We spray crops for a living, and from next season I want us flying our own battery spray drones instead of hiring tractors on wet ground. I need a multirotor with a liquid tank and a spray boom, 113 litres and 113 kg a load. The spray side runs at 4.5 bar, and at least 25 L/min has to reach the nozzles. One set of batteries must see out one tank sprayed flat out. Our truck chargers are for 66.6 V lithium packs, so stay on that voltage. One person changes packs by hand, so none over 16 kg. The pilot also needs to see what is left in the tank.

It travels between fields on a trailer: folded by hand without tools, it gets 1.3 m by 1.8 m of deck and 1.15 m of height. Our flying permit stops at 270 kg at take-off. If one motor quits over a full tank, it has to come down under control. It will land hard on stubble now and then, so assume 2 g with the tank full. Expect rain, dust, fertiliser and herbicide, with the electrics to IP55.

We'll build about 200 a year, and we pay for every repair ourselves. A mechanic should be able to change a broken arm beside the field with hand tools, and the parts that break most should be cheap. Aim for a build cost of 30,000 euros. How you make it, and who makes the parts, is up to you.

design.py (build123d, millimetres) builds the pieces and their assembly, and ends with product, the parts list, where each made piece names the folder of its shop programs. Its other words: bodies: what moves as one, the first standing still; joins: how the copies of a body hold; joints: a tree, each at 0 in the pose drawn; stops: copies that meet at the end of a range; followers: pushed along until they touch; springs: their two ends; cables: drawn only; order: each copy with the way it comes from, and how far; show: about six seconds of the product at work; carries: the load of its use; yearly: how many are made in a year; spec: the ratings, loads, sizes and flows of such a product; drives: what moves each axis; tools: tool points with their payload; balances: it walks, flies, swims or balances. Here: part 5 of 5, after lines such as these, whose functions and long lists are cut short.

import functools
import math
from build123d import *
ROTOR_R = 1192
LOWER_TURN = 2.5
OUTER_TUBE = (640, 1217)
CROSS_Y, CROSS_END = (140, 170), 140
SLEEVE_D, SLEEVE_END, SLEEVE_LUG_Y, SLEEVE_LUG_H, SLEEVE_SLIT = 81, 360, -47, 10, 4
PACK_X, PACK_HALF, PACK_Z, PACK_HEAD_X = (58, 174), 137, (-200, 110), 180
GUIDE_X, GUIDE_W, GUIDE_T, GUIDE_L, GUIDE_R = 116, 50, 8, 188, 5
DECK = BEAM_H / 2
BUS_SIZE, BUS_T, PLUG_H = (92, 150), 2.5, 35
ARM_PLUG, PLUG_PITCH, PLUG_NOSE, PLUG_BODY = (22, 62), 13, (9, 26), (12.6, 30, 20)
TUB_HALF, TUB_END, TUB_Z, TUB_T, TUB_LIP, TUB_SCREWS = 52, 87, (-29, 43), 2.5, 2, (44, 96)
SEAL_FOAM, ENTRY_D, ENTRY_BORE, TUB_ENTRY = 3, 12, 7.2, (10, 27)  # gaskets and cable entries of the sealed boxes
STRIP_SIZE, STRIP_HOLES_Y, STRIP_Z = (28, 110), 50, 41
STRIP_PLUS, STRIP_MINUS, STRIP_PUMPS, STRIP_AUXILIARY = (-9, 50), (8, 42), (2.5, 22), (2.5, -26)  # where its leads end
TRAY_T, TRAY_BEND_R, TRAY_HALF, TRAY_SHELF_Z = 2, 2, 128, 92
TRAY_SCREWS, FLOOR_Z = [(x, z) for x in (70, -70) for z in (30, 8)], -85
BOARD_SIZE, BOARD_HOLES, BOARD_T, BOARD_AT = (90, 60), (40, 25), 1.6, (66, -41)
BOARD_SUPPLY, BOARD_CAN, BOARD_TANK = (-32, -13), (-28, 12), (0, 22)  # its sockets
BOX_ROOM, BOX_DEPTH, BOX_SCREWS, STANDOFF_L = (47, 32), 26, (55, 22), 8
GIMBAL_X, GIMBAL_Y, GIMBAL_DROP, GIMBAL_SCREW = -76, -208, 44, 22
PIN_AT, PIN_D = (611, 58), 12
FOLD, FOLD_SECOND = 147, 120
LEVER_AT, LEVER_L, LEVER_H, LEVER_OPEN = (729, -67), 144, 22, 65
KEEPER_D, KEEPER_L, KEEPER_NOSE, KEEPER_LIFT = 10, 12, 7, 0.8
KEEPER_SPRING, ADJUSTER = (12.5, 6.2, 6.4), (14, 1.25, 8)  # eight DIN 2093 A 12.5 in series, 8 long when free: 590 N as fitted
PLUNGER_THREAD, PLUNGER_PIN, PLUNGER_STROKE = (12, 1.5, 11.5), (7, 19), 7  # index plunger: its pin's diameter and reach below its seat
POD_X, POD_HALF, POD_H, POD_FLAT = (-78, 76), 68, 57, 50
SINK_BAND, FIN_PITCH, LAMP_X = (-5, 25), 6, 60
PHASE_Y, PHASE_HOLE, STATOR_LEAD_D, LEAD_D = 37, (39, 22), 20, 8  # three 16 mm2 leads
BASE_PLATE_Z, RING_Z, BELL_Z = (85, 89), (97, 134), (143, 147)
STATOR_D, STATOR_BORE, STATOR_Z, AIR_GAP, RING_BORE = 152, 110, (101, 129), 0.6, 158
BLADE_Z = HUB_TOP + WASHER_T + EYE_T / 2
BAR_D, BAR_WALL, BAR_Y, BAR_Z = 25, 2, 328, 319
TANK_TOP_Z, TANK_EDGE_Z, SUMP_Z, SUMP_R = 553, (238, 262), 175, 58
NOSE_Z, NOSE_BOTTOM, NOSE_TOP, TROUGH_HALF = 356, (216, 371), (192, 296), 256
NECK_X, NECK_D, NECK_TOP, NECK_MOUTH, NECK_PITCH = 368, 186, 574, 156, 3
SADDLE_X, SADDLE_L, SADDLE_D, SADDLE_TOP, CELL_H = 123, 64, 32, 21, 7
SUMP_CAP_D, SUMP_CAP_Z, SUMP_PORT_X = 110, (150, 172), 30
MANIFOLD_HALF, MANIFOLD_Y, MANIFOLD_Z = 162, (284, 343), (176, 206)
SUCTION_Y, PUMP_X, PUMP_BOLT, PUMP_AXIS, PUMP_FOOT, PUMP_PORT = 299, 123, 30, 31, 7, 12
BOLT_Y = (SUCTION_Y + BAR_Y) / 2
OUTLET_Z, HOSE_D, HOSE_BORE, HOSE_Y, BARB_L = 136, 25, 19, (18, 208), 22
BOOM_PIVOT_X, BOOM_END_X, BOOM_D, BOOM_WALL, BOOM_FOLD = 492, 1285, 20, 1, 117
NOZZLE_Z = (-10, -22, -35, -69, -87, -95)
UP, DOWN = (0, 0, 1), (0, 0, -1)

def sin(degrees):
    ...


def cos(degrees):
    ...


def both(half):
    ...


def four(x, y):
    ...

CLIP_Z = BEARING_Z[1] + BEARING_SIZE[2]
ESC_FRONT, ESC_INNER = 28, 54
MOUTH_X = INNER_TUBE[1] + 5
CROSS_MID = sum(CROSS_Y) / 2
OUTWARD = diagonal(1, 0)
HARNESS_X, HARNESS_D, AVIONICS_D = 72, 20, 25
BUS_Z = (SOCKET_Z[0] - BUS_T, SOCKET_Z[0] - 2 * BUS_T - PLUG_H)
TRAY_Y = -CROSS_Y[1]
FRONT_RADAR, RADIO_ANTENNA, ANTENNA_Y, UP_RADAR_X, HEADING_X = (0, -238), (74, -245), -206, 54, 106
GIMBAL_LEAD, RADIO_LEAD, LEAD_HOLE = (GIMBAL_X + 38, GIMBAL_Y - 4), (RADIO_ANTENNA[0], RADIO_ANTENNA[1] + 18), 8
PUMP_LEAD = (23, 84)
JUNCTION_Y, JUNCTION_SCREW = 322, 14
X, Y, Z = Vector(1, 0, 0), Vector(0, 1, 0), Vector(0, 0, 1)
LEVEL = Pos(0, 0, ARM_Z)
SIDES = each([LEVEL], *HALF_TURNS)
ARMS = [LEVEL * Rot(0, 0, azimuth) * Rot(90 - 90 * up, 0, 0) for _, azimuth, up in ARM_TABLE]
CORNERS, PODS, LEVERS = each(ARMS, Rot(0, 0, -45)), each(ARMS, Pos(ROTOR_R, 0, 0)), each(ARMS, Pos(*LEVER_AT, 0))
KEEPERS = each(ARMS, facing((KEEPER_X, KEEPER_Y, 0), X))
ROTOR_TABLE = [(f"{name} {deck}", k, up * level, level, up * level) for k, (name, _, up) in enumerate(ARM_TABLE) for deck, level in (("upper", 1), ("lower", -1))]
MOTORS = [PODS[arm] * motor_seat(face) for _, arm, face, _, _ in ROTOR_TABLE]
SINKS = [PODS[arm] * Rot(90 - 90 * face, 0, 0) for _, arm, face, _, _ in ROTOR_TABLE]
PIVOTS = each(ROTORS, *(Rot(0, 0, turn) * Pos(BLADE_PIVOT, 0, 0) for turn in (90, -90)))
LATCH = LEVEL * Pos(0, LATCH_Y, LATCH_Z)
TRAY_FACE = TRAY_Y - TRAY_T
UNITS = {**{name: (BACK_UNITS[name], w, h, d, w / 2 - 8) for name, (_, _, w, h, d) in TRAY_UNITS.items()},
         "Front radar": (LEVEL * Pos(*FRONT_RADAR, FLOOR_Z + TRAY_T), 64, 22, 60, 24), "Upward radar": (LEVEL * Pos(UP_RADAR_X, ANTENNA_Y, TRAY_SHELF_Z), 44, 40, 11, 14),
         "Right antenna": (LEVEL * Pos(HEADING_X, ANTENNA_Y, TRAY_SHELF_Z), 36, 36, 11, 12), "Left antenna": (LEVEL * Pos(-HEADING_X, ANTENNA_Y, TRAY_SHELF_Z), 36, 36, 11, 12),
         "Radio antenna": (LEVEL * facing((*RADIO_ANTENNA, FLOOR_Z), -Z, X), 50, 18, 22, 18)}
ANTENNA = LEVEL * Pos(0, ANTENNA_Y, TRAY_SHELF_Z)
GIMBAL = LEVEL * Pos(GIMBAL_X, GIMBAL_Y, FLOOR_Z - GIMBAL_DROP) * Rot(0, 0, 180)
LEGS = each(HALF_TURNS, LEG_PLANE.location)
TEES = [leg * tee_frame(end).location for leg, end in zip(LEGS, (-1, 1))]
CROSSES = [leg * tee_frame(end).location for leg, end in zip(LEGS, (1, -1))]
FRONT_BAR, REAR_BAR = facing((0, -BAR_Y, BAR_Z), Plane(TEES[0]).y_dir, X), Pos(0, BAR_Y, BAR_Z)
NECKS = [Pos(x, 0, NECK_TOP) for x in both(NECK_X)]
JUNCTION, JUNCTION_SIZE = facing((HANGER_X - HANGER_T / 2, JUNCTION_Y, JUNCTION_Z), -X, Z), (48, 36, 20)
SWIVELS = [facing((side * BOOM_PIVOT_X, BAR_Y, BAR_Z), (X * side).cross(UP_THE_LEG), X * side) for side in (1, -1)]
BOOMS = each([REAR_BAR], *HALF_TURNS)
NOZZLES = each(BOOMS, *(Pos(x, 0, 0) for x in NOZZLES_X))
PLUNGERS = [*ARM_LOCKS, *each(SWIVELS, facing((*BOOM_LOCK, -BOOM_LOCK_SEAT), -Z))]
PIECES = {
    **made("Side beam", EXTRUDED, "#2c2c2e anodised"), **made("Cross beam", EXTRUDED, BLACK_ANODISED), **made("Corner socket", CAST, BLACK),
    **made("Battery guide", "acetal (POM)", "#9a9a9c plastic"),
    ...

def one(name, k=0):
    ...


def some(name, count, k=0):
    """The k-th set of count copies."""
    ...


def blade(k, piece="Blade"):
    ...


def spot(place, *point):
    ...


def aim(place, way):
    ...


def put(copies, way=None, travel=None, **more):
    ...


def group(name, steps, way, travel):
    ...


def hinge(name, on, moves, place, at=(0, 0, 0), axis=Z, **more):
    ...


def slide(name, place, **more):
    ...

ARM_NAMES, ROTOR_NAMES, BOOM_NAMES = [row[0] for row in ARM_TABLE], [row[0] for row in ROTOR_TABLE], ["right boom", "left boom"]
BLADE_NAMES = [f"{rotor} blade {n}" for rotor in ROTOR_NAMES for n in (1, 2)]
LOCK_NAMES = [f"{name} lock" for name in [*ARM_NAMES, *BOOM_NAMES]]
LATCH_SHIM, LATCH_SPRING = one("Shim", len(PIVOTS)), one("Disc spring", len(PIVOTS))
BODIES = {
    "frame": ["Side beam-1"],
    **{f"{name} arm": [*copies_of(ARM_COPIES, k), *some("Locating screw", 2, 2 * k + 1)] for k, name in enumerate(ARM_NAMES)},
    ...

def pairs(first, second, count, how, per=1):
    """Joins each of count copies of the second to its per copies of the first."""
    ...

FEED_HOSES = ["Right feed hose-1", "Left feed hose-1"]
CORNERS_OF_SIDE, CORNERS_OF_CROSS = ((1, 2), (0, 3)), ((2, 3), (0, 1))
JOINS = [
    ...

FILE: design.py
    *([copy, "Rear crossbar-1", "glue"] for copy in [*some("Leg cross", 2), *some("Tank saddle", 2), *some("Manifold hanger", 2), *some("Swivel body", 2)]),
    *pairs("Swivel body pin", "Swivel body", 2, "press"), *pairs("Swivel body pin", "Rear crossbar", 1, "press", 2),
    *pairs("Tank boss", "Tank", 1, "weld", 8), *pairs("Tank insert", "Tank boss", 8, "press"), *pairs("Stay grommet", "Tank saddle", 4, "snap"),
    *pairs("Cap breather", "Fill cap", 2, "snap"), *pairs("Fill neck", "Tank", 1, "weld", 2), ["Drain neck-1", "Tank-1", "weld"],
    *pairs("Fill basket", "Fill neck", 2, "rests"), *pairs("Cap gasket", "Fill cap", 2, "press"),
    ["Suction hose-1", "Outlet valve-1", "press"], ["Suction hose-1", "Strainer-1", "press"], *pairs("Hose clip", "Suction hose", 1, "clamp", 2),
    *([hose, copy, how] for k, hose in enumerate(FEED_HOSES)
      for copy, how in (("Feed tee-1", "press"), (one("Inlet elbow", k), "press"), *((clip, "clamp") for clip in some("Feed clip", 2, k)))),
    *pairs("Boom tube", "Swivel eye", 2, "weld"), *pairs("Boom plug", "Boom tube", 2, "weld"), *pairs("Nozzle stem", "Boom tube", 2, "weld", 4),
    *pairs("Nozzle body", "Nozzle stem", 8, "press"), *pairs("Nozzle clip", "Nozzle body", 8, "clamp"),
]

BLADES_IN = [{name: 90 - 180 * (n % 2) for n, name in enumerate(BLADE_NAMES) if n // 4 == k} for k in range(4)]
GIMBAL_AXES = [("gimbal yaw", "frame", "gimbal yaw arm", Z, [-45, 45]), ("gimbal roll", "gimbal yaw arm", "gimbal roll arm", Y, [-30, 30]),
               ("gimbal pitch", "gimbal roll arm", "camera", -X, [0, 90])]
JOINTS = [
    # The latch draws an open arm tight, and the plunger is its second, positive lock. Folded, the plunger drops behind the knuckle and bars its way back.
    *(hinge(f"{name} fold", "frame", f"{name} arm", ARMS[k], (*PIN_AT, 0), range=[0, FOLD],
            after={f"{name} latch": LEVER_OPEN, f"{name} lock": PLUNGER_STROKE, f"{name} lower rotor": -LOWER_TURN, **BLADES_IN[k]},
            holds_by=[one("Lock pin", k), one("Hinge knuckle", k)])
      for k, name in enumerate(ARM_NAMES)),
    *(hinge(f"{name} latch", f"{name} arm", f"{name} latch", LEVERS[k], range=[0, LEVER_OPEN], holds_by=[one("Latch roller", k), one("Latch keeper", k)])
      for k, name in enumerate(ARM_NAMES)),
    *(slide(f"{name} keeper", KEEPERS[k], range=[-KEEPER_LIFT, 0.6]) for k, name in enumerate(ARM_NAMES)),
    *(slide(name, PLUNGERS[k], range=[0, PLUNGER_STROKE], holds_by=[one("Lock pin", k), one("Lock body", k)]) for k, name in enumerate(LOCK_NAMES)),
    *(hinge(f"{name} rotor", f"{ARM_NAMES[arm]} arm", f"{name} rotor", MOTORS[k], (0, 0, CLIP_Z), Z * level * hand) for k,
      (name, arm, _, level, hand) in enumerate(ROTOR_TABLE)),
    *(hinge(name, f"{ROTOR_NAMES[k // 2]} rotor", name, PIVOTS[k], (0, 0, BLADE_Z), range=[-90, 90], holds_by=[one("Disc spring", k), one("Shim", k)])
      for k, name in enumerate(BLADE_NAMES)),
    *(hinge(f"{name} fold", "frame", name, SWIVELS[k], range=[0, BOOM_FOLD], after={f"{name} lock": PLUNGER_STROKE},
            holds_by=[one("Lock pin", len(ARMS) + k), one("Swivel eye", k)])
      for k, name in enumerate(BOOM_NAMES)),
    hinge("battery latch", "frame", "battery latch", LATCH, range=[0, 90], holds_by=[LATCH_SPRING, LATCH_SHIM]),
    *({"name": f"{side} battery", "type": "slide", "on": "frame", "moves": f"{side} battery", "at": spot(place, GUIDE_X, 0, 0), "axis": list(UP),
       "range": [0, DECK - PACK_Z[0] + 25],
       "comes_out": True, "holds_by": "hand", "after": {"battery latch": 90}} for side, place in zip(("right", "left"), SIDES)),
    *({"name": f"{side} cap", "type": "screw", "on": "frame", "moves": f"{side} cap", "at": spot(place), "axis": list(UP), "pitch": NECK_PITCH, "range": [0, 2400],
       "comes_out": True} for side, place in zip(("left", "right"), NECKS)),
    hinge("outlet valve", "frame", "outlet valve", Pos(0, 0, OUTLET_Z), range=[0, 180], holds_by=["Valve lever-1", "Outlet valve-1"]),
    *(hinge(name, on, moves, GIMBAL, axis=axis, range=span) for name, on, moves, axis, span in GIMBAL_AXES),
]
STOPS = [
    *({"joint": "battery latch", "at": at, "between": ["Battery latch-1", "Dock cover-1"]} for at in (0, 90)),
    *({"joint": f"{name} keeper", "at": -KEEPER_LIFT, "between": [one("Latch keeper", k), one("Hinge socket", k)]} for k, name in enumerate(ARM_NAMES)),
    *({"joint": f"{name} fold", "at": at, "between": [one("Hinge knuckle", k), one("Hinge socket", k)]} for k, name in enumerate(ARM_NAMES) for at in (0, FOLD)),
    *({"joint": f"{name} latch", "at": at, "between": [one("Latch lever", k), one(other, k)]} for k, name in enumerate(ARM_NAMES)
      for at, other in ((0, "Hinge socket"), (LEVER_OPEN, "Hinge knuckle"))),
    *({"joint": f"{name} fold", "at": at, "between": [one("Swivel eye", k), one("Swivel body", k)]} for k, name in enumerate(BOOM_NAMES) for at in (0, BOOM_FOLD)),
]
FOLLOWERS = [{"joint": f"{name} keeper", "between": [one("Latch keeper", k), one("Latch roller", k)], "toward": -1} for k, name in enumerate(ARM_NAMES)]
SPRINGS = [{"copy": one("Keeper spring", k), "from": [f"{name} keeper", spot(KEEPERS[k], 0, 0, KEEPER_L)],
            "to": ["frame", spot(KEEPERS[k], 0, 0, KEEPER_L + KEEPER_SPRING[2])]} for k, name in enumerate(ARM_NAMES)]
GIMBAL_COPIES = ["Gimbal base-1", "Gimbal yaw arm-1", "Gimbal roll arm-1", "Camera-1"]
DRIVES = [
    *({"joint": f"{name} rotor", "by": [one("Stator", k), one("Magnet ring", k)], "rated": 24, "peak": 42, "speed": 14100} for k, name in enumerate(ROTOR_NAMES)),
    *({"joint": row[0], "by": GIMBAL_COPIES[k:k + 2], "rated": 0.02, "peak": 0.05, "speed": 90} for k, row in enumerate(GIMBAL_AXES)),
]


def side_steps(k):
    steps = [put(one("Side beam", k))]
    for corner in CORNERS_OF_SIDE[k]:
        screws, way = some("Side beam screw", 7, corner), lambda v: aim(CORNERS[corner], v)
        steps += [put(one("Corner socket", corner), way(Y), 110), put(screws[:2], way(Z), 20), put(screws[2:4], way(-Z), 20), put(screws[4:], way(X), 20)]
    return steps


def frame_steps():
    steps = [*side_steps(0), put(some("Cross beam", 2), -X, 60), *group("left side", side_steps(1), -X, 60)]
    for k, corner in enumerate(CORNERS):
        steps += [put(some("Cross beam screw", 2, 2 * k), aim(corner, Z), 20), put(some("Cross beam screw", 2, 2 * k + 1), aim(corner, -Z), 20)]
    steps += [put(some("Battery guide", 4), Z, 100), put(some("Guide screw", 4), -Y, 25), put(some("Guide screw", 4, 1), Y, 25)]
    return steps + [put(some("Leg clamp", 4), -Z, 30), put(some("Leg clamp screw", 4), -Z, 30), put("Harness grommet-1", -Z, 10)]


def dock_steps():
    sockets = [put("Plus bus-1"), put(some("Arm socket", 4), -Z, 10), put(some("Bus screw", 4), Z, 20)]
    tub = [put("Dock tub-1"), put(some("Tub insert", 4), Z, 12), put("Tub gasket-1", Z, 8)]
    return [put("Dock cover-1"), put(some("Board insert", 2), -Z, 8), put("Latch insert-1", Z, 15), put("Dock window-1", Z, 5), put("Distribution board-1", -Z, 10),
            put(some("Board screw", 2), -Z, 10),
            put(some("Battery socket", 2), -Z, 30), put(some("Socket screw", 4), Z, 20), *group("plus side", sockets, -Z, 50), put(some("Post screw", 2), -Z, 20),
            put("Minus bus-1", -Z, 10), put([*some("Bus screw", 4, 1), *some("Post screw", 2, 1)], -Z, 20),
            *group("tub", tub, -Z, 80), put(some("Tub screw", 4), Z, 15), put(["Entry grommet-1", "Tub vent-1"], Y, 8), put(some("Entry grommet", 3)[1:], -Y, 8)]


def tray_steps():
    box = [put("Board box-1"), put("Box gasket-1", Y, 8), put(some("Entry grommet", 3, 1), -Y, 8)]
    steps = [put("Avionics tray-1"), put(some("Standoff", 8), Y, 12), put(some("Hood standoff", 2), -Y, 30), put(some("Gimbal nut", 2), Z, 5),
             put(some("Lead grommet", 2), Z, 8),
             put("Spray board-1", -Y, 10), put(some("Board screw", 6)[2:], -Y, 10), *group("board box", box, -Y, 30), put(some("Box screw", 4), -Y, 25)]
    copies = {"Right antenna": "Heading antenna-1", "Left antenna": "Heading antenna-2"}
    for k, (name, place) in enumerate([*((name, row[0]) for name, row in UNITS.items()), ("Satellite antenna", ANTENNA)]):
        steps += [put(copies.get(name, one(name)), aim(place, Z), 10), put(some("Unit screw", 2, k), aim(place, -Z), 12)]
    return steps + [put(GIMBAL_COPIES, -Z, 10), put(some("Unit screw", 2, len(UNITS) + 1), -Z, 10)]


def weighing_steps(k):
    return [put(some("Load cell", 2, k), Z, 10), put(some("Stay grommet", 2, k), -Z, 10)]


def leg_steps(k):
    tee, cross = TEES[k], CROSSES[k]
    return [put(one("Leg", k)), put(one("Leg tee", k), aim(tee, -Z), 60), put(one("Leg cross", k), aim(cross, -Z), 60),
            put(one("Skid", k), aim(LEGS[k], -Y), 60, aside={one("Leg tee", k): aim(tee, Z * 50), one("Leg cross", k): aim(cross, Z * 50)}),
            put(some("Leg pin", 2, k), aim(tee, Y), 60), put(some("Leg pin", 2, k + 2), aim(cross, Y), 60)]


def boom_steps(k):
    out, axis = aim(BOOMS[k], X), aim(SWIVELS[k], Z)
    back = [-v for v in axis]
    nozzles = [step for n in range(4 * k, 4 * k + 4) for step in group(f"nozzle {n + 1}", [put([one("Nozzle body", n), one("Nozzle cap", n)]),
                                                                                           put(one("Nozzle clip", n), Z, 15)], -Z, 16)]
    wing = [put(one("Swivel eye", k)), put(one("Boom tube", k), out, 30), put(one("Boom plug", k), out, 10), put(some("Nozzle stem", 4, k), -Z, 12),
            put(one("Face seal", k), back, 5), put(one("Pin seal", 2 * k + 1), axis, 8), *nozzles]
    inward = [-v for v in out]
    hose = [put(FEED_HOSES[k]), put(one("Feed clip", 2 * k), inward, 16), put(one("Feed clip", 2 * k + 1), out, 16)]
    body = [put(one("Swivel body", k)), put(one("Inlet elbow", k), aim(SWIVELS[k], -Y), 10), put(one("Pin seal", 2 * k), back, 8)]
    return [*group(f"{BOOM_NAMES[k]} hose", hose, out, 25), *group(f"{BOOM_NAMES[k]} swivel", body, out, 30), put(one("Swivel body pin", k), axis, 35),
            *group(BOOM_NAMES[k], wing, axis, 35), put(one("Swivel pin", k), back, 55), put(one("Swivel wave washer", k), axis, 20), put(one("Swivel nut", k), axis, 20),
            put([one(piece, len(ARMS) + k) for piece in ("Lock body", "Lock pin")], back, 25)]


def pump_steps():
    return [put("Manifold-1"), put(some("Gallery plug", 2), X, 12), put(some("Gallery plug", 2, 1), -X, 12), put("Height radar-1", -Z, 10),
            put(some("Radar screw", 2), Z, 40),
            put(some("Pump", 2), -Z, 12), put(some("Pump", 2, 1), Z, 12), put(some("Pump bolt", 4), Z, 60), put(some("Pump nut", 4), -Z, 15), put("Flowmeter-1", Z, 12),
            put("Feed tee-1", Z, 12), put("Strainer-1", -Y, 12),
            *group("hose", [put("Suction hose-1"), put("Hose clip-1", -Y, 16), put("Hose clip-2", Y, 16), put(["Outlet valve-1", "Valve lever-1"], -Y, 25)], -Y, 25)]


def payload_steps():
    front = [put("Front crossbar-1"), put("Tank saddle-3", X, 160), put("Tank saddle-4", -X, 160), *weighing_steps(1)]
    rear = [put("Rear crossbar-1"), put("Manifold hanger-1", -X, 420),
            *group("junction", [put("Manifold hanger-2"), put("Tank junction-1", -X, 10), put(some("Junction screw", 2), X, 20)], X, 440),
            put("Tank saddle-1", -X, 380), put("Tank saddle-2", X, 380), *weighing_steps(0)]
    sump = [put("Sump cap-1"), put("Sump gasket-1", Z, 20), put(["Level switch-1", "Drain plug-1"], -Z, 12)]
    return [put("Tank-1"), put(some("Fill neck", 2), Z, 8), put("Drain neck-1", -Z, 8), put(some("Tank boss", 8), -Z, 25), put(some("Tank insert", 8), -Z, 18),
            put(some("Tank pad", 4), -Z, 10), put(some("Tank screw", 8), -Z, 20), *group("front bar", front, -Z, 20), *group("rear bar", rear, -Z, 20),
            put(some("Stay sleeve", 4), -Z, 18), put(some("Stay screw", 4), -Z, 25),
            *group("sump", sump, -Z, 20), *group("pumps", pump_steps(), -Z, 30), put(some("Manifold washer", 2), -Z, 10), put(some("Manifold screw", 2), -Z, 50),
            *group("right leg", leg_steps(0), X, 300), *group("left leg", leg_steps(1), -X, 300), put(some("Crossbar pin", 2), aim(FRONT_BAR, Z), 35), *boom_steps(0),
            *boom_steps(1)]


def motor_steps(k):
    out, into, name = aim(MOTORS[k], Z), aim(MOTORS[k], -Z), ROTOR_NAMES[k]
    bearing = lambda n: put([one("Bearing outer ring", 2 * k + n), one("Bearing inner ring", 2 * k + n)], out, 62)
    core = [put(one("Motor base", k)), put(one("Stator grommet", k), out, 50), bearing(0), put(one("Bearing spacer", k), out, 50),
            put(one("Inner spacer", k), out, 50), bearing(1),
            put(one("Circlip", k), out, 8), put(one("Stator", k), out, 40), put(one("Motor shaft", k), out, 65), put(one("Shaft retainer", k), into, 20),
            put(one("Retainer screw", k), into, 25)]
    sink = [put(one("Heat sink", k)), put(one("Speed controller", k), aim(SINKS[k], -Y), 20),
            put([one("Navigation lamp", k), one("Status window", k)], aim(SINKS[k], Y), 30)]
    return [*group(f"{name} controller", sink, aim(SINKS[k], Y), 35), put(some("Heat sink screw", 4, k), aim(SINKS[k], Y), 30),
            put(one("Phase grommet", k), out, 16), *group(f"{name} motor", core, out, 15), put(some("Motor screw", 4, k), out, 95),
            *group(f"{name} bell", [put(one("Motor bell", k)), put(one("Magnet ring", k), into, 8)], out, 60), put(some("Bell screw", 2, k), out, 15),
            put(one("Propeller hub", k), out, 32), put(one("Hub plate", k), out, 10), put(some("Hub screw", 4, k), out, 50)]


def arm_steps(k):
    way, name = lambda v: aim(ARMS[k], v), ARM_NAMES[k]
    knuckle = [put(one("Hinge knuckle", k)), put(one("Hinge bush", 2 * k), way(Z), 15), put(one("Hinge bush", 2 * k + 1), way(-Z), 15),
               put(one("Outer arm tube", k), way(X), 100), put(one("Locating screw", 4 * k + 2), way(-Y), 15)]
    lever = [put(one("Latch lever", k)), put(one("Latch roller", k), way(Y), 20), put(one("Latch pin", 2 * k + 1), way(Z), 45)]
    return [put(one("Hinge socket", k)), put(one("Inner arm tube", k), way(-X), 95), put(one("Locating screw", 4 * k + 1), way(-Y), 15),
            *(put(one(piece, k), way(X), 45) for piece in ("Latch keeper", "Keeper spring", "Keeper adjuster")),
            *group(f"{name} knuckle", knuckle, way(X), 130), put(one("Hinge pin", k), way(Z), 130),
            *(put(one(piece, 2 * k + n), way(Z * side), 15) for n, side in enumerate((1, -1)) for piece in ("Hinge pin washer", "Hinge pin screw")),
            put([one("Lock body", k), one("Lock pin", k)], -Z, 25), put(one("Lock plug", k), Z, 15),
            *group(f"{name} lever", lever, way(-Y), 30), put(one("Latch pin", 2 * k), way(Z), 45),
            put(one("Pod collar", k), way(X), 125), put(one("Pod body", k), way(X), 110), put(one("Locating screw", 4 * k + 3), way(Y), 40),
            put(some("Pod pinch screw", 2, k), way(Z), 70),
            put(some("Collar screw", 4, k), way(-X), 15),
            *motor_steps(2 * k), *motor_steps(2 * k + 1), put(one("Pod end cover", k), way(X), 10), put([*some("End cover screw", 4, k), *some("Cover edge screw", 2, k)], way(X), 20)]


def blade_steps(k):
    out, across = aim(PIVOTS[k], X), aim(PIVOTS[k], Y)
    bushed = [put(blade(k, "Spar")), put(blade(k), aim(PIVOTS[k], Z), 50), put(one("Blade bush", k), aim(PIVOTS[k], Z), 15)]
    return [put(one("Blade washer", k), out, 40), *group(BLADE_NAMES[k], bushed, out, 50),
            put(one("Shim", k), across, 40), put(one("Disc spring", k), across, 40), put(one("Blade bolt", k), aim(PIVOTS[k], Z), 45)]


ORDER = [
    *frame_steps(), *group("dock", dock_steps(), Z, 100), put(some("Dock screw", 4), Z, 12), *group("avionics", tray_steps(), -Y, 40), put(some("Tray screw", 4), -Y, 12),
    put("Tray grommet-1", -Y, 12), put("Hood-1", Z, 270), put(some("Hood screw", 2), Y, 15),
    put("Rear radar-1", Y, 10), put(some("Tray screw", 4, 1), Y, 12),
    *group("payload", payload_steps(), -Z, 60), *(put(some("Clamp cap", 2, k), path=[[0, 0, -24], [side * 320, 0, 0]]) for k, side in enumerate((1, -1))),
    put(some("Clamp cap screw", 8)[::2], Z, 145), *(put(some("Clamp cap screw", 4, k)[1::2], path=[[0, 0, 30], [side * 300, 0, 0]]) for k, side in enumerate((1, -1))),
    put(some("Fill basket", 2), Z, 115),
    *(step for k in (0, 1) for step in group(f"cap {k + 1}", [put(one("Fill cap", k)), put(one("Cap gasket", k), -Z, 25), put(one("Cap breather", k), Z, 8)], Z, 25)),
    *(step for k, name in enumerate(ARM_NAMES) for step in [*group(f"{name} arm", arm_steps(k), aim(ARMS[k], X), 95),
                                                            put(one("Locating screw", 4 * k), aim(ARMS[k], -Y), 15),
                                                            put(some("Sleeve screw", 2, k), aim(ARMS[k], Z), 25)]),
    *(put(some("Arm plug", 2, k), path=[[0, 12 * y, 0], [90 * x, 0, 0], [0, 0, 150]]) for k, (x, y) in enumerate(four(1, 1))),
    *(step for k in range(len(PIVOTS)) for step in blade_steps(k)),
    put(some("Battery", 2), Z, 280), put("Battery latch-1", Z, 60), put(LATCH_SHIM, Z, 60), put(LATCH_SPRING, Z, 60), put("Latch bolt-1", Z, 70),
]


def via(body, place, *stations):
    return [[body, spot(place, *point), aim(place, Vector(way).normalized())] for point, way in stations]


def cable(d, finish, *stretches):
    return {"d": d, "finish": finish, "through": [station for stretch in stretches for station in stretch]}


def fixed(d, *stations, place=LEVEL, finish="black rubber"):
    return cable(d, finish, via("frame", place, *stations))


COIL_X = (OUTER_TUBE[0] + 40, ROTOR_R + ESC_FRONT)


def coil(y, z, radius, turns):
    """A loose coil in the outer tube; it pays out the 150 mm that a lead needs round the folded hinge."""
    def point(t):
        r, angle = radius + (math.hypot(y, z) - radius) * (2 * t - 1) ** 6, math.degrees(math.atan2(z, y)) + 360 * turns * t
        return Vector(COIL_X[0] + (COIL_X[1] - COIL_X[0]) * t, r * cos(angle), r * sin(angle))

    return [(point(t), point(t + 0.001) - point(t)) for t in (n / (4 * turns) for n in range(1, 4 * turns))]


def arm_cables(k):
    """Two pairs of power leads round a CAN lead, from the arm's two plugs to its two controllers, in a braided sleeve.
    Beyond the plugs like poles lie across from each other, so that their fields cancel."""
    body, x, leads = f"{ARM_NAMES[k]} arm", ARM_PLUG[0], []
    for a, b, d, finish in [*((a, b, LEAD_D, "red rubber" if a * b > 0 else "black rubber") for a, b in four(5, 5)), (0, 0, 4, "grey rubber")]:
        beside = lambda *stations: [(Vector(*p) + Z.cross(Vector(way).normalized()) * a + Z * b, way) for p, way in stations]
        side, end_z = math.copysign(1, a), b or 14
        plug = ((x - side * PLUG_PITCH / 2 * (1 if a else 0.5), TUB_END + PLUG_BODY[2], 1.3 * b), Y)
        leads.append(cable(d, finish, via("frame", CORNERS[k], plug, *beside(((x, CROSS_MID - 30, 0), Y), ((x + 30, CROSS_MID, 0), X),
                                                                             ((CROSS_END - 3, CROSS_MID - 0.5, 0), X), ((180, 182, 0), OUTWARD))),
                           via("frame", ARMS[k], *beside(((SLEEVE_END, 0, 0), X), ((MOUTH_X - 40, 0, 0), X))),
                           via(body, ARMS[k], *beside(((COIL_X[0], 0, 0), X)), *coil(a, b, *((26, 3) if a else (17, 5)))),
                           via(body, PODS[k], ((ESC_FRONT, a, b), X), ((ESC_FRONT + 28, side * 32.5, (b + end_z) / 2), Y * side), ((ESC_FRONT, side * 60, end_z), -X))))
    link = cable(3, "grey rubber", via(body, PODS[k], ((ESC_FRONT, 64, -16), X), ((66, 20, -16), -Y), ((66, -20, -16), -Y), ((ESC_FRONT, -64, -16), -X)))
    return [*leads, link]


def pod_cables(k):
    body = f"{ARM_NAMES[ROTOR_TABLE[k][1]]} arm"
    phases = [cable(LEAD_D, "black rubber", via(body, SINKS[k], ((x, PHASE_HOLE[0] + 5.5 + y, 29), Z)),
                    via(body, MOTORS[k], ((x, PHASE_Y + 1 + y, POD_H - 1), Z), ((x, PHASE_Y + y, BASE_PLATE_Z[0] - 4), Z), ((x, PHASE_Y + y, STATOR_Z[1] + 0.5), Z)))
              for x, y in ((4.7 * cos(a), 4.7 * sin(a)) for a in (30, 150, 270))]
    return [*phases, cable(2.5, "black rubber", via(body, SINKS[k], ((ESC_FRONT, 57, -12), X), ((LAMP_X - 12, 55, -8), (1, 0, 0.4)), ((LAMP_X, POD_HALF, 0), Y)))]


def socket_of(name, x, way):
    """A socket on one of the tray's units; way is 1 for a cable that leaves it, -1 for one that arrives."""
    place, _, _, depth, _ = UNITS[name]
    return spot(LEVEL.inverse() * place, x, 0, depth), aim(place, Z * way)


def on_board(socket, way):
    """Through the box's grommet to a socket of the spray board; way is 1 for a cable that leaves it, -1 for one that arrives."""
    x, z = BOARD_AT[0] + socket[0], BOARD_AT[1] + socket[1]
    return [((x, y, z), Y * -way) for y in (TRAY_Y - STANDOFF_L - BOARD_T, TRAY_FACE - BOX_DEPTH - TUB_T - 2)][::way]


def through_tub(x, end, way, lift=0):
    """Through a grommet in the tub's front (end -1) or rear (1) wall, along way times Y."""
    return sorted((((x, end * y, TUB_ENTRY[1] + lift), Y * way) for y in (TUB_END - 6, TUB_END + 4)), key=lambda station: station[0][1] * way)


def under_tub(x):
    return [((x, -CROSS_Y[0], -14), (0, 1, -0.5)), *(((x, y, TUB_Z[0] - 5), Y) for y in both(TUB_END + 3))]


def to_tank(y, *start):
    """Through the rear cross beam, down behind the right pack and over the tank's nose, slack so as not to load the cells."""
    rear = [((6, y - 22, -17), (0.3, 1, 0)), ((30, y, -21), X), ((HARNESS_X - 24, y, -21), X), ((HARNESS_X, y, -DECK), -Z), ((HARNESS_X, y, -100), -Z)]
    lane = y - CROSS_MID
    outside = [((HARNESS_X + lane, 230, 535), (0, 1, -0.25)), ((HARNESS_X + lane, 340, 512), (0, 1, -0.4)), ((54 + lane, 412, 380), -Z),
               ((42 + lane, 400, 290), (0, -0.5, -1)), ((42 + lane, JUNCTION_REAR, 268), -Y)]
    return cable(7, "black rubber", via("frame", LEVEL, *start, *rear), via("frame", WORLD, *outside))


WORLD, JUNCTION_FRONT, JUNCTION_REAR = Pos(0, 0, 0), JUNCTION_Y - JUNCTION_SIZE[1] / 2, JUNCTION_Y + JUNCTION_SIZE[1] / 2
CELL_Z = BAR_Z + SADDLE_TOP + 3
FC = "Flight controller"

# Supply rails
#   66.6 V, 600 A in loaded hover and 1,000 A for seconds, where the flight controller caps the motors: two packs in parallel (300 A each, 600 A for 30 s) -> blade sockets
#       (420 A each, 700 A for 30 s) -> plus and minus bus, sealed in the tub.
#       Each pack has its own protection and output switch. There is no stop button on the aircraft: the remote's kill command
#       disarms the controllers, and the packs' buttons cut the bus.
#   66.6 V, 75 A in hover and 150 A peak for each motor: bus -> arm socket and plug -> a 16 mm2 pair -> speed controller -> three 16 mm2 phases
#       (113 A in hover, 200 A peak) -> stator. Sensorless; no brake or encoder.
#       The order of the phases sets the sense. Both motors of a pod are phased alike: back to back, they turn against each other.
#       Two phases are crossed on the front right and rear left arms.
#   66.6 V, 12 A (14 A on a low pack), fused at 20 A on the distribution board: pump lead -> tank junction -> four pumps with drivers of their own.
#   66.6 V, 1 A, fused at 3.15 A on the distribution board: auxiliary lead -> power module.
#   12 V, 4 A: power module -> spray board, and -> flight controller -> radio, satellite receiver, front, upward and rear radar, gimbal.
#   12 V, 0.1 A from each speed controller: its navigation lamp.
# Heading comes from the two RTK antennas, which motor current does not disturb; the compass in the hood's raised top only backs them up.
# Signals: two CAN buses from the flight controller -> arm plugs -> speed controllers, and one to the spray board, whose tank lead carries
#   the four pump commands, the flowmeter, the level switch, the height radar and the four load cells' amplifier.
CABLES = [
    *(lead for k in range(len(ARMS)) for lead in arm_cables(k)), *(lead for k in range(len(MOTORS)) for lead in pod_cables(k)),
    fixed(4, ((*STRIP_PLUS, BUS_Z[0] + BUS_T), Z), ((*STRIP_PLUS, STRIP_Z), Z), finish="red rubber"),
    fixed(4, ((8, 49, BUS_Z[1] + BUS_T), Z), ((*STRIP_MINUS, BUS_Z[0]), Z), ((*STRIP_MINUS, STRIP_Z), Z)),
    fixed(5, ((*STRIP_AUXILIARY, STRIP_Z), -Z), ((0, -44, TUB_ENTRY[1]), -Y), *through_tub(-TUB_ENTRY[0], -1, -1), ((-4, -150, 7), -Y), ((-4, -180, 7), -Y),
          ((-40, -216, -5), (-1, -0.3, -1)), ((-60, -224, -35), -Z), socket_of("Power module", 10, -1)),
    fixed(4, socket_of("Power module", -20, 1), ((-90, -228, -25), Z), ((-90, -230, 35), Z), socket_of(FC, -32, -1)),
    fixed(4, socket_of("Power module", 28, 1), ((-20, -218, -55), X), ((14, -218, -54), X), *on_board(BOARD_SUPPLY, -1)),
    fixed(3, socket_of(FC, 34, 1), ((-5, -222, 66), X), ((45, -215, 62), X), socket_of("Radio", 0, -1)),
    fixed(2, socket_of("Radio", 16, 1), ((84, -232, 20), -Z), ((*RADIO_LEAD, FLOOR_Z + 8), -Z), ((*RADIO_LEAD, FLOOR_Z - 3), -Z),
          ((RADIO_ANTENNA[0], RADIO_ANTENNA[1] + 9, FLOOR_Z - 12), -Y)),
    *(fixed(3, socket_of(FC, start, 1), (((x + start - 62) / 2, y, 60), X * math.copysign(1, x)), ((x, ANTENNA_Y, 80), Z), ((x, ANTENNA_Y, TRAY_SHELF_Z), Z))
      for start, x, y in ((28, 0, -226), (22, UP_RADAR_X, -232), (16, HEADING_X, -238), (-24, -HEADING_X, -232))),
    fixed(3, socket_of(FC, 12, 1), ((-35, -240, 30), -Z), socket_of("Front radar", 0, -1)),
    fixed(3, socket_of(FC, 8, 1), ((-20, -232, 35), (1, 0, -1)), ((38, -220, -10), -Z), *on_board(BOARD_CAN, -1)),
    *(fixed(3, socket_of(FC, 4 * side - 2, 1), ((-40 + 4 * side, -228, 35), (0.5, 0, -1)), ((5, -180, 5 + 1.6 * side), Y), ((5, -150, 5 + 1.6 * side), Y),
            *through_tub(TUB_ENTRY[0], -1, 1, 1.6 * side), ((7, -46, TUB_ENTRY[1] + 1.6 * side), Y), ((7, -14 + 4 * side, 4), (0, 1, -1)),
            ((14 * side, ARM_PLUG[1] - 10, 0), Y), finish="grey rubber") for side in (1, -1)),
    *(fixed(3, ((15 * side, ARM_PLUG[1] - 10, -8), -Y), ((15 * side, 10 - ARM_PLUG[1], -8), -Y), finish="grey rubber") for side in (1, -1)),
    fixed(4, socket_of(FC, -16, 1), ((-55, -230, 30), (0.5, 0, -1)), ((-6.5, -180, -4), Y), *under_tub(-5), ((-6.5, CROSS_MID, -6), Y), ((-6.5, CROSS_Y[1], -6), Y)),
    fixed(2, socket_of(FC, -10, 1), ((-72, -236, 20), -Z), ((*GIMBAL_LEAD, FLOOR_Z + 12), -Z), ((*GIMBAL_LEAD, FLOOR_Z), -Z),
          ((GIMBAL_X + 29, GIMBAL_Y, FLOOR_Z - 9), -X), ((GIMBAL_X + 12, GIMBAL_Y, FLOOR_Z - 7), -X)),
    to_tank(CROSS_MID - 4, ((*STRIP_PUMPS, STRIP_Z), -Z), ((0, 46, TUB_ENTRY[1]), Y), *through_tub(TUB_ENTRY[0], 1, 1)),
    to_tank(CROSS_MID + 4, *on_board(BOARD_TANK, 1), ((36, -224, -10), -X), ((2, -180, -5), Y), *under_tub(3)),
    *(fixed(5, ((x, JUNCTION_REAR, z0), Y), ((x + side * 8, 378, (z0 + z) / 2), (side * 0.6, 0.6, (z - z0) / 60)),
            ((side * (PUMP_X - PUMP_LEAD[0]), BOLT_Y + PUMP_LEAD[1], z), X * side), place=WORLD)
      for side, x in ((1, 47), (-1, 38)) for z0, z in ((246, MANIFOLD_Z[1] + PUMP_AXIS), (238, MANIFOLD_Z[0] - PUMP_AXIS))),
    fixed(3, ((36, JUNCTION_REAR, 256), Y), ((34, 360, 256), Y), ((17, 376, 256), -X), ((0, BAR_Y + 30, 256), -Y), place=WORLD),
    fixed(3, ((42, JUNCTION_REAR, 233), Y), ((34, 362, 200), -Z), ((20, BOLT_Y + 25, MANIFOLD_Z[0] - 8), -Y), place=WORLD),

    fixed(3, ((42, JUNCTION_FRONT, 235), -Y), ((40, 200, 200), (0, -1, -0.4)), ((SUMP_PORT_X, 14, 126), -Y), ((SUMP_PORT_X, 0, SUMP_CAP_Z[0] - 11), Z), place=WORLD),
    *(fixed(3, ((42 + 4 * side, JUNCTION_FRONT, 272), -Y), ((42 + 4 * side, 288, 300), Z), ((side * 75, 318, CELL_Z), (side, 0.3, 0)),
            ((side * (SADDLE_X - 12), BAR_Y, CELL_Z), X * side), place=WORLD) for side in (1, -1)),
    *(fixed(3, ((42 + 4 * side, JUNCTION_FRONT, 243), -Y), ((side * 70, 225, 222), (0, -1, -0.3)), ((side * 80, 0, 174), -Y), ((side * 78, -238, 222), (0, -1, 0.5)),
            ((side * 75, -268, 300), (0, -0.4, 1)), ((side * 78, -318, CELL_Z), (side, -0.6, 0)),
            ((side * (SADDLE_X - 12), -BAR_Y, CELL_Z), X * side), place=WORLD, finish="white plastic") for side in (1, -1)),
]

SPIN = {f"{name} rotor": 720 for name in ROTOR_NAMES}
SQUARED = {name: angle - LOWER_TURN for name, angle in SPIN.items() if "lower" in name}
BLADES_STOWED = {name: angle for blades in BLADES_IN for name, angle in blades.items()}
LATCHES, LOCKS = {f"{name} latch": LEVER_OPEN for name in ARM_NAMES}, dict.fromkeys(LOCK_NAMES, PLUNGER_STROKE)
FIRST, SECOND = ({f"{name} fold": angle for name in ARM_NAMES[k::2]} for k, angle in enumerate((FOLD, FOLD_SECOND)))
FIRST_LATCHES, SECOND_LATCHES = ({f"{name} latch": LEVER_OPEN for name in ARM_NAMES[k::2]} for k in (0, 1))
RAISED = {f"{name} fold": BOOM_FOLD for name in BOOM_NAMES}

product = {
    "name": "ATLAS coaxial spray drone",
    "yearly": 200,
    "pieces": PIECES,
    "bodies": BODIES,
    "joins": JOINS,
    "joints": JOINTS,
    "stops": STOPS,
    "followers": FOLLOWERS,
    "springs": SPRINGS,
    "drives": DRIVES,
    "tools": [{"on": "Tank-1", "at": [0, 0, NOSE_Z], "payload_kg": 113}],
    "balances": True,
    "cables": CABLES,
    "order": ORDER,
    # An arm's lever is shut again once it has folded, which makes room for its neighbour's pod.
    "show": [{"move": {**SPIN, **SQUARED, "gimbal yaw": 40, "gimbal roll": 15, "gimbal pitch": 45}, "seconds": 2, "steady": True},
             {"move": {**BLADES_STOWED, **LATCHES, **LOCKS}, "seconds": 0.7}, {"move": FIRST, "seconds": 0.8},
             {"move": dict.fromkeys(FIRST_LATCHES, 0), "seconds": 0.2}, {"move": {**SECOND, **RAISED}, "seconds": 0.8},
             {"move": dict.fromkeys([*LOCKS, *LATCHES], 0), "seconds": 0.3}, {"move": {**LOCKS, **SECOND_LATCHES}, "seconds": 0.3},
             {"move": dict.fromkeys([*SECOND, *RAISED], 0), "seconds": 0.7}, {"move": FIRST_LATCHES, "seconds": 0.2}, {"move": dict.fromkeys(FIRST, 0), "seconds": 0.7},
             {"move": dict.fromkeys([*BLADES_STOWED, *LATCHES, *LOCKS], 0), "seconds": 0.5},
             {"move": {name: 2 * angle for name, angle in SPIN.items()}, "seconds": 1.5, "steady": True}],
    "carries": [{"on": ["Tank-1"], "newtons": 1110}],
    # IP55 is still to be tested: units are sealed or potted, the bus and both boards lie in gasketed boxes, and the open motors have epoxy-coated windings.
    "spec": {"grams": 112000, "size": [None, None, 889], "volts": 66.6, "ip": 55,
             "loads": [{"on": "Pod body-1", "newtons": 1130, "way": list(UP)}, {"in": "Boom tube-1", "bar": 4.5}],
             "flows": [{"of": "water", "bar": 4.5, "in": [0, 0, SUMP_Z], "out": spot(NOZZLES[0], 0, 0, NOZZLE_Z[-1] + 3), "bore": 2,
                        "open": {"outlet valve": 0}, "shut": {"outlet valve": 90}}]},
}
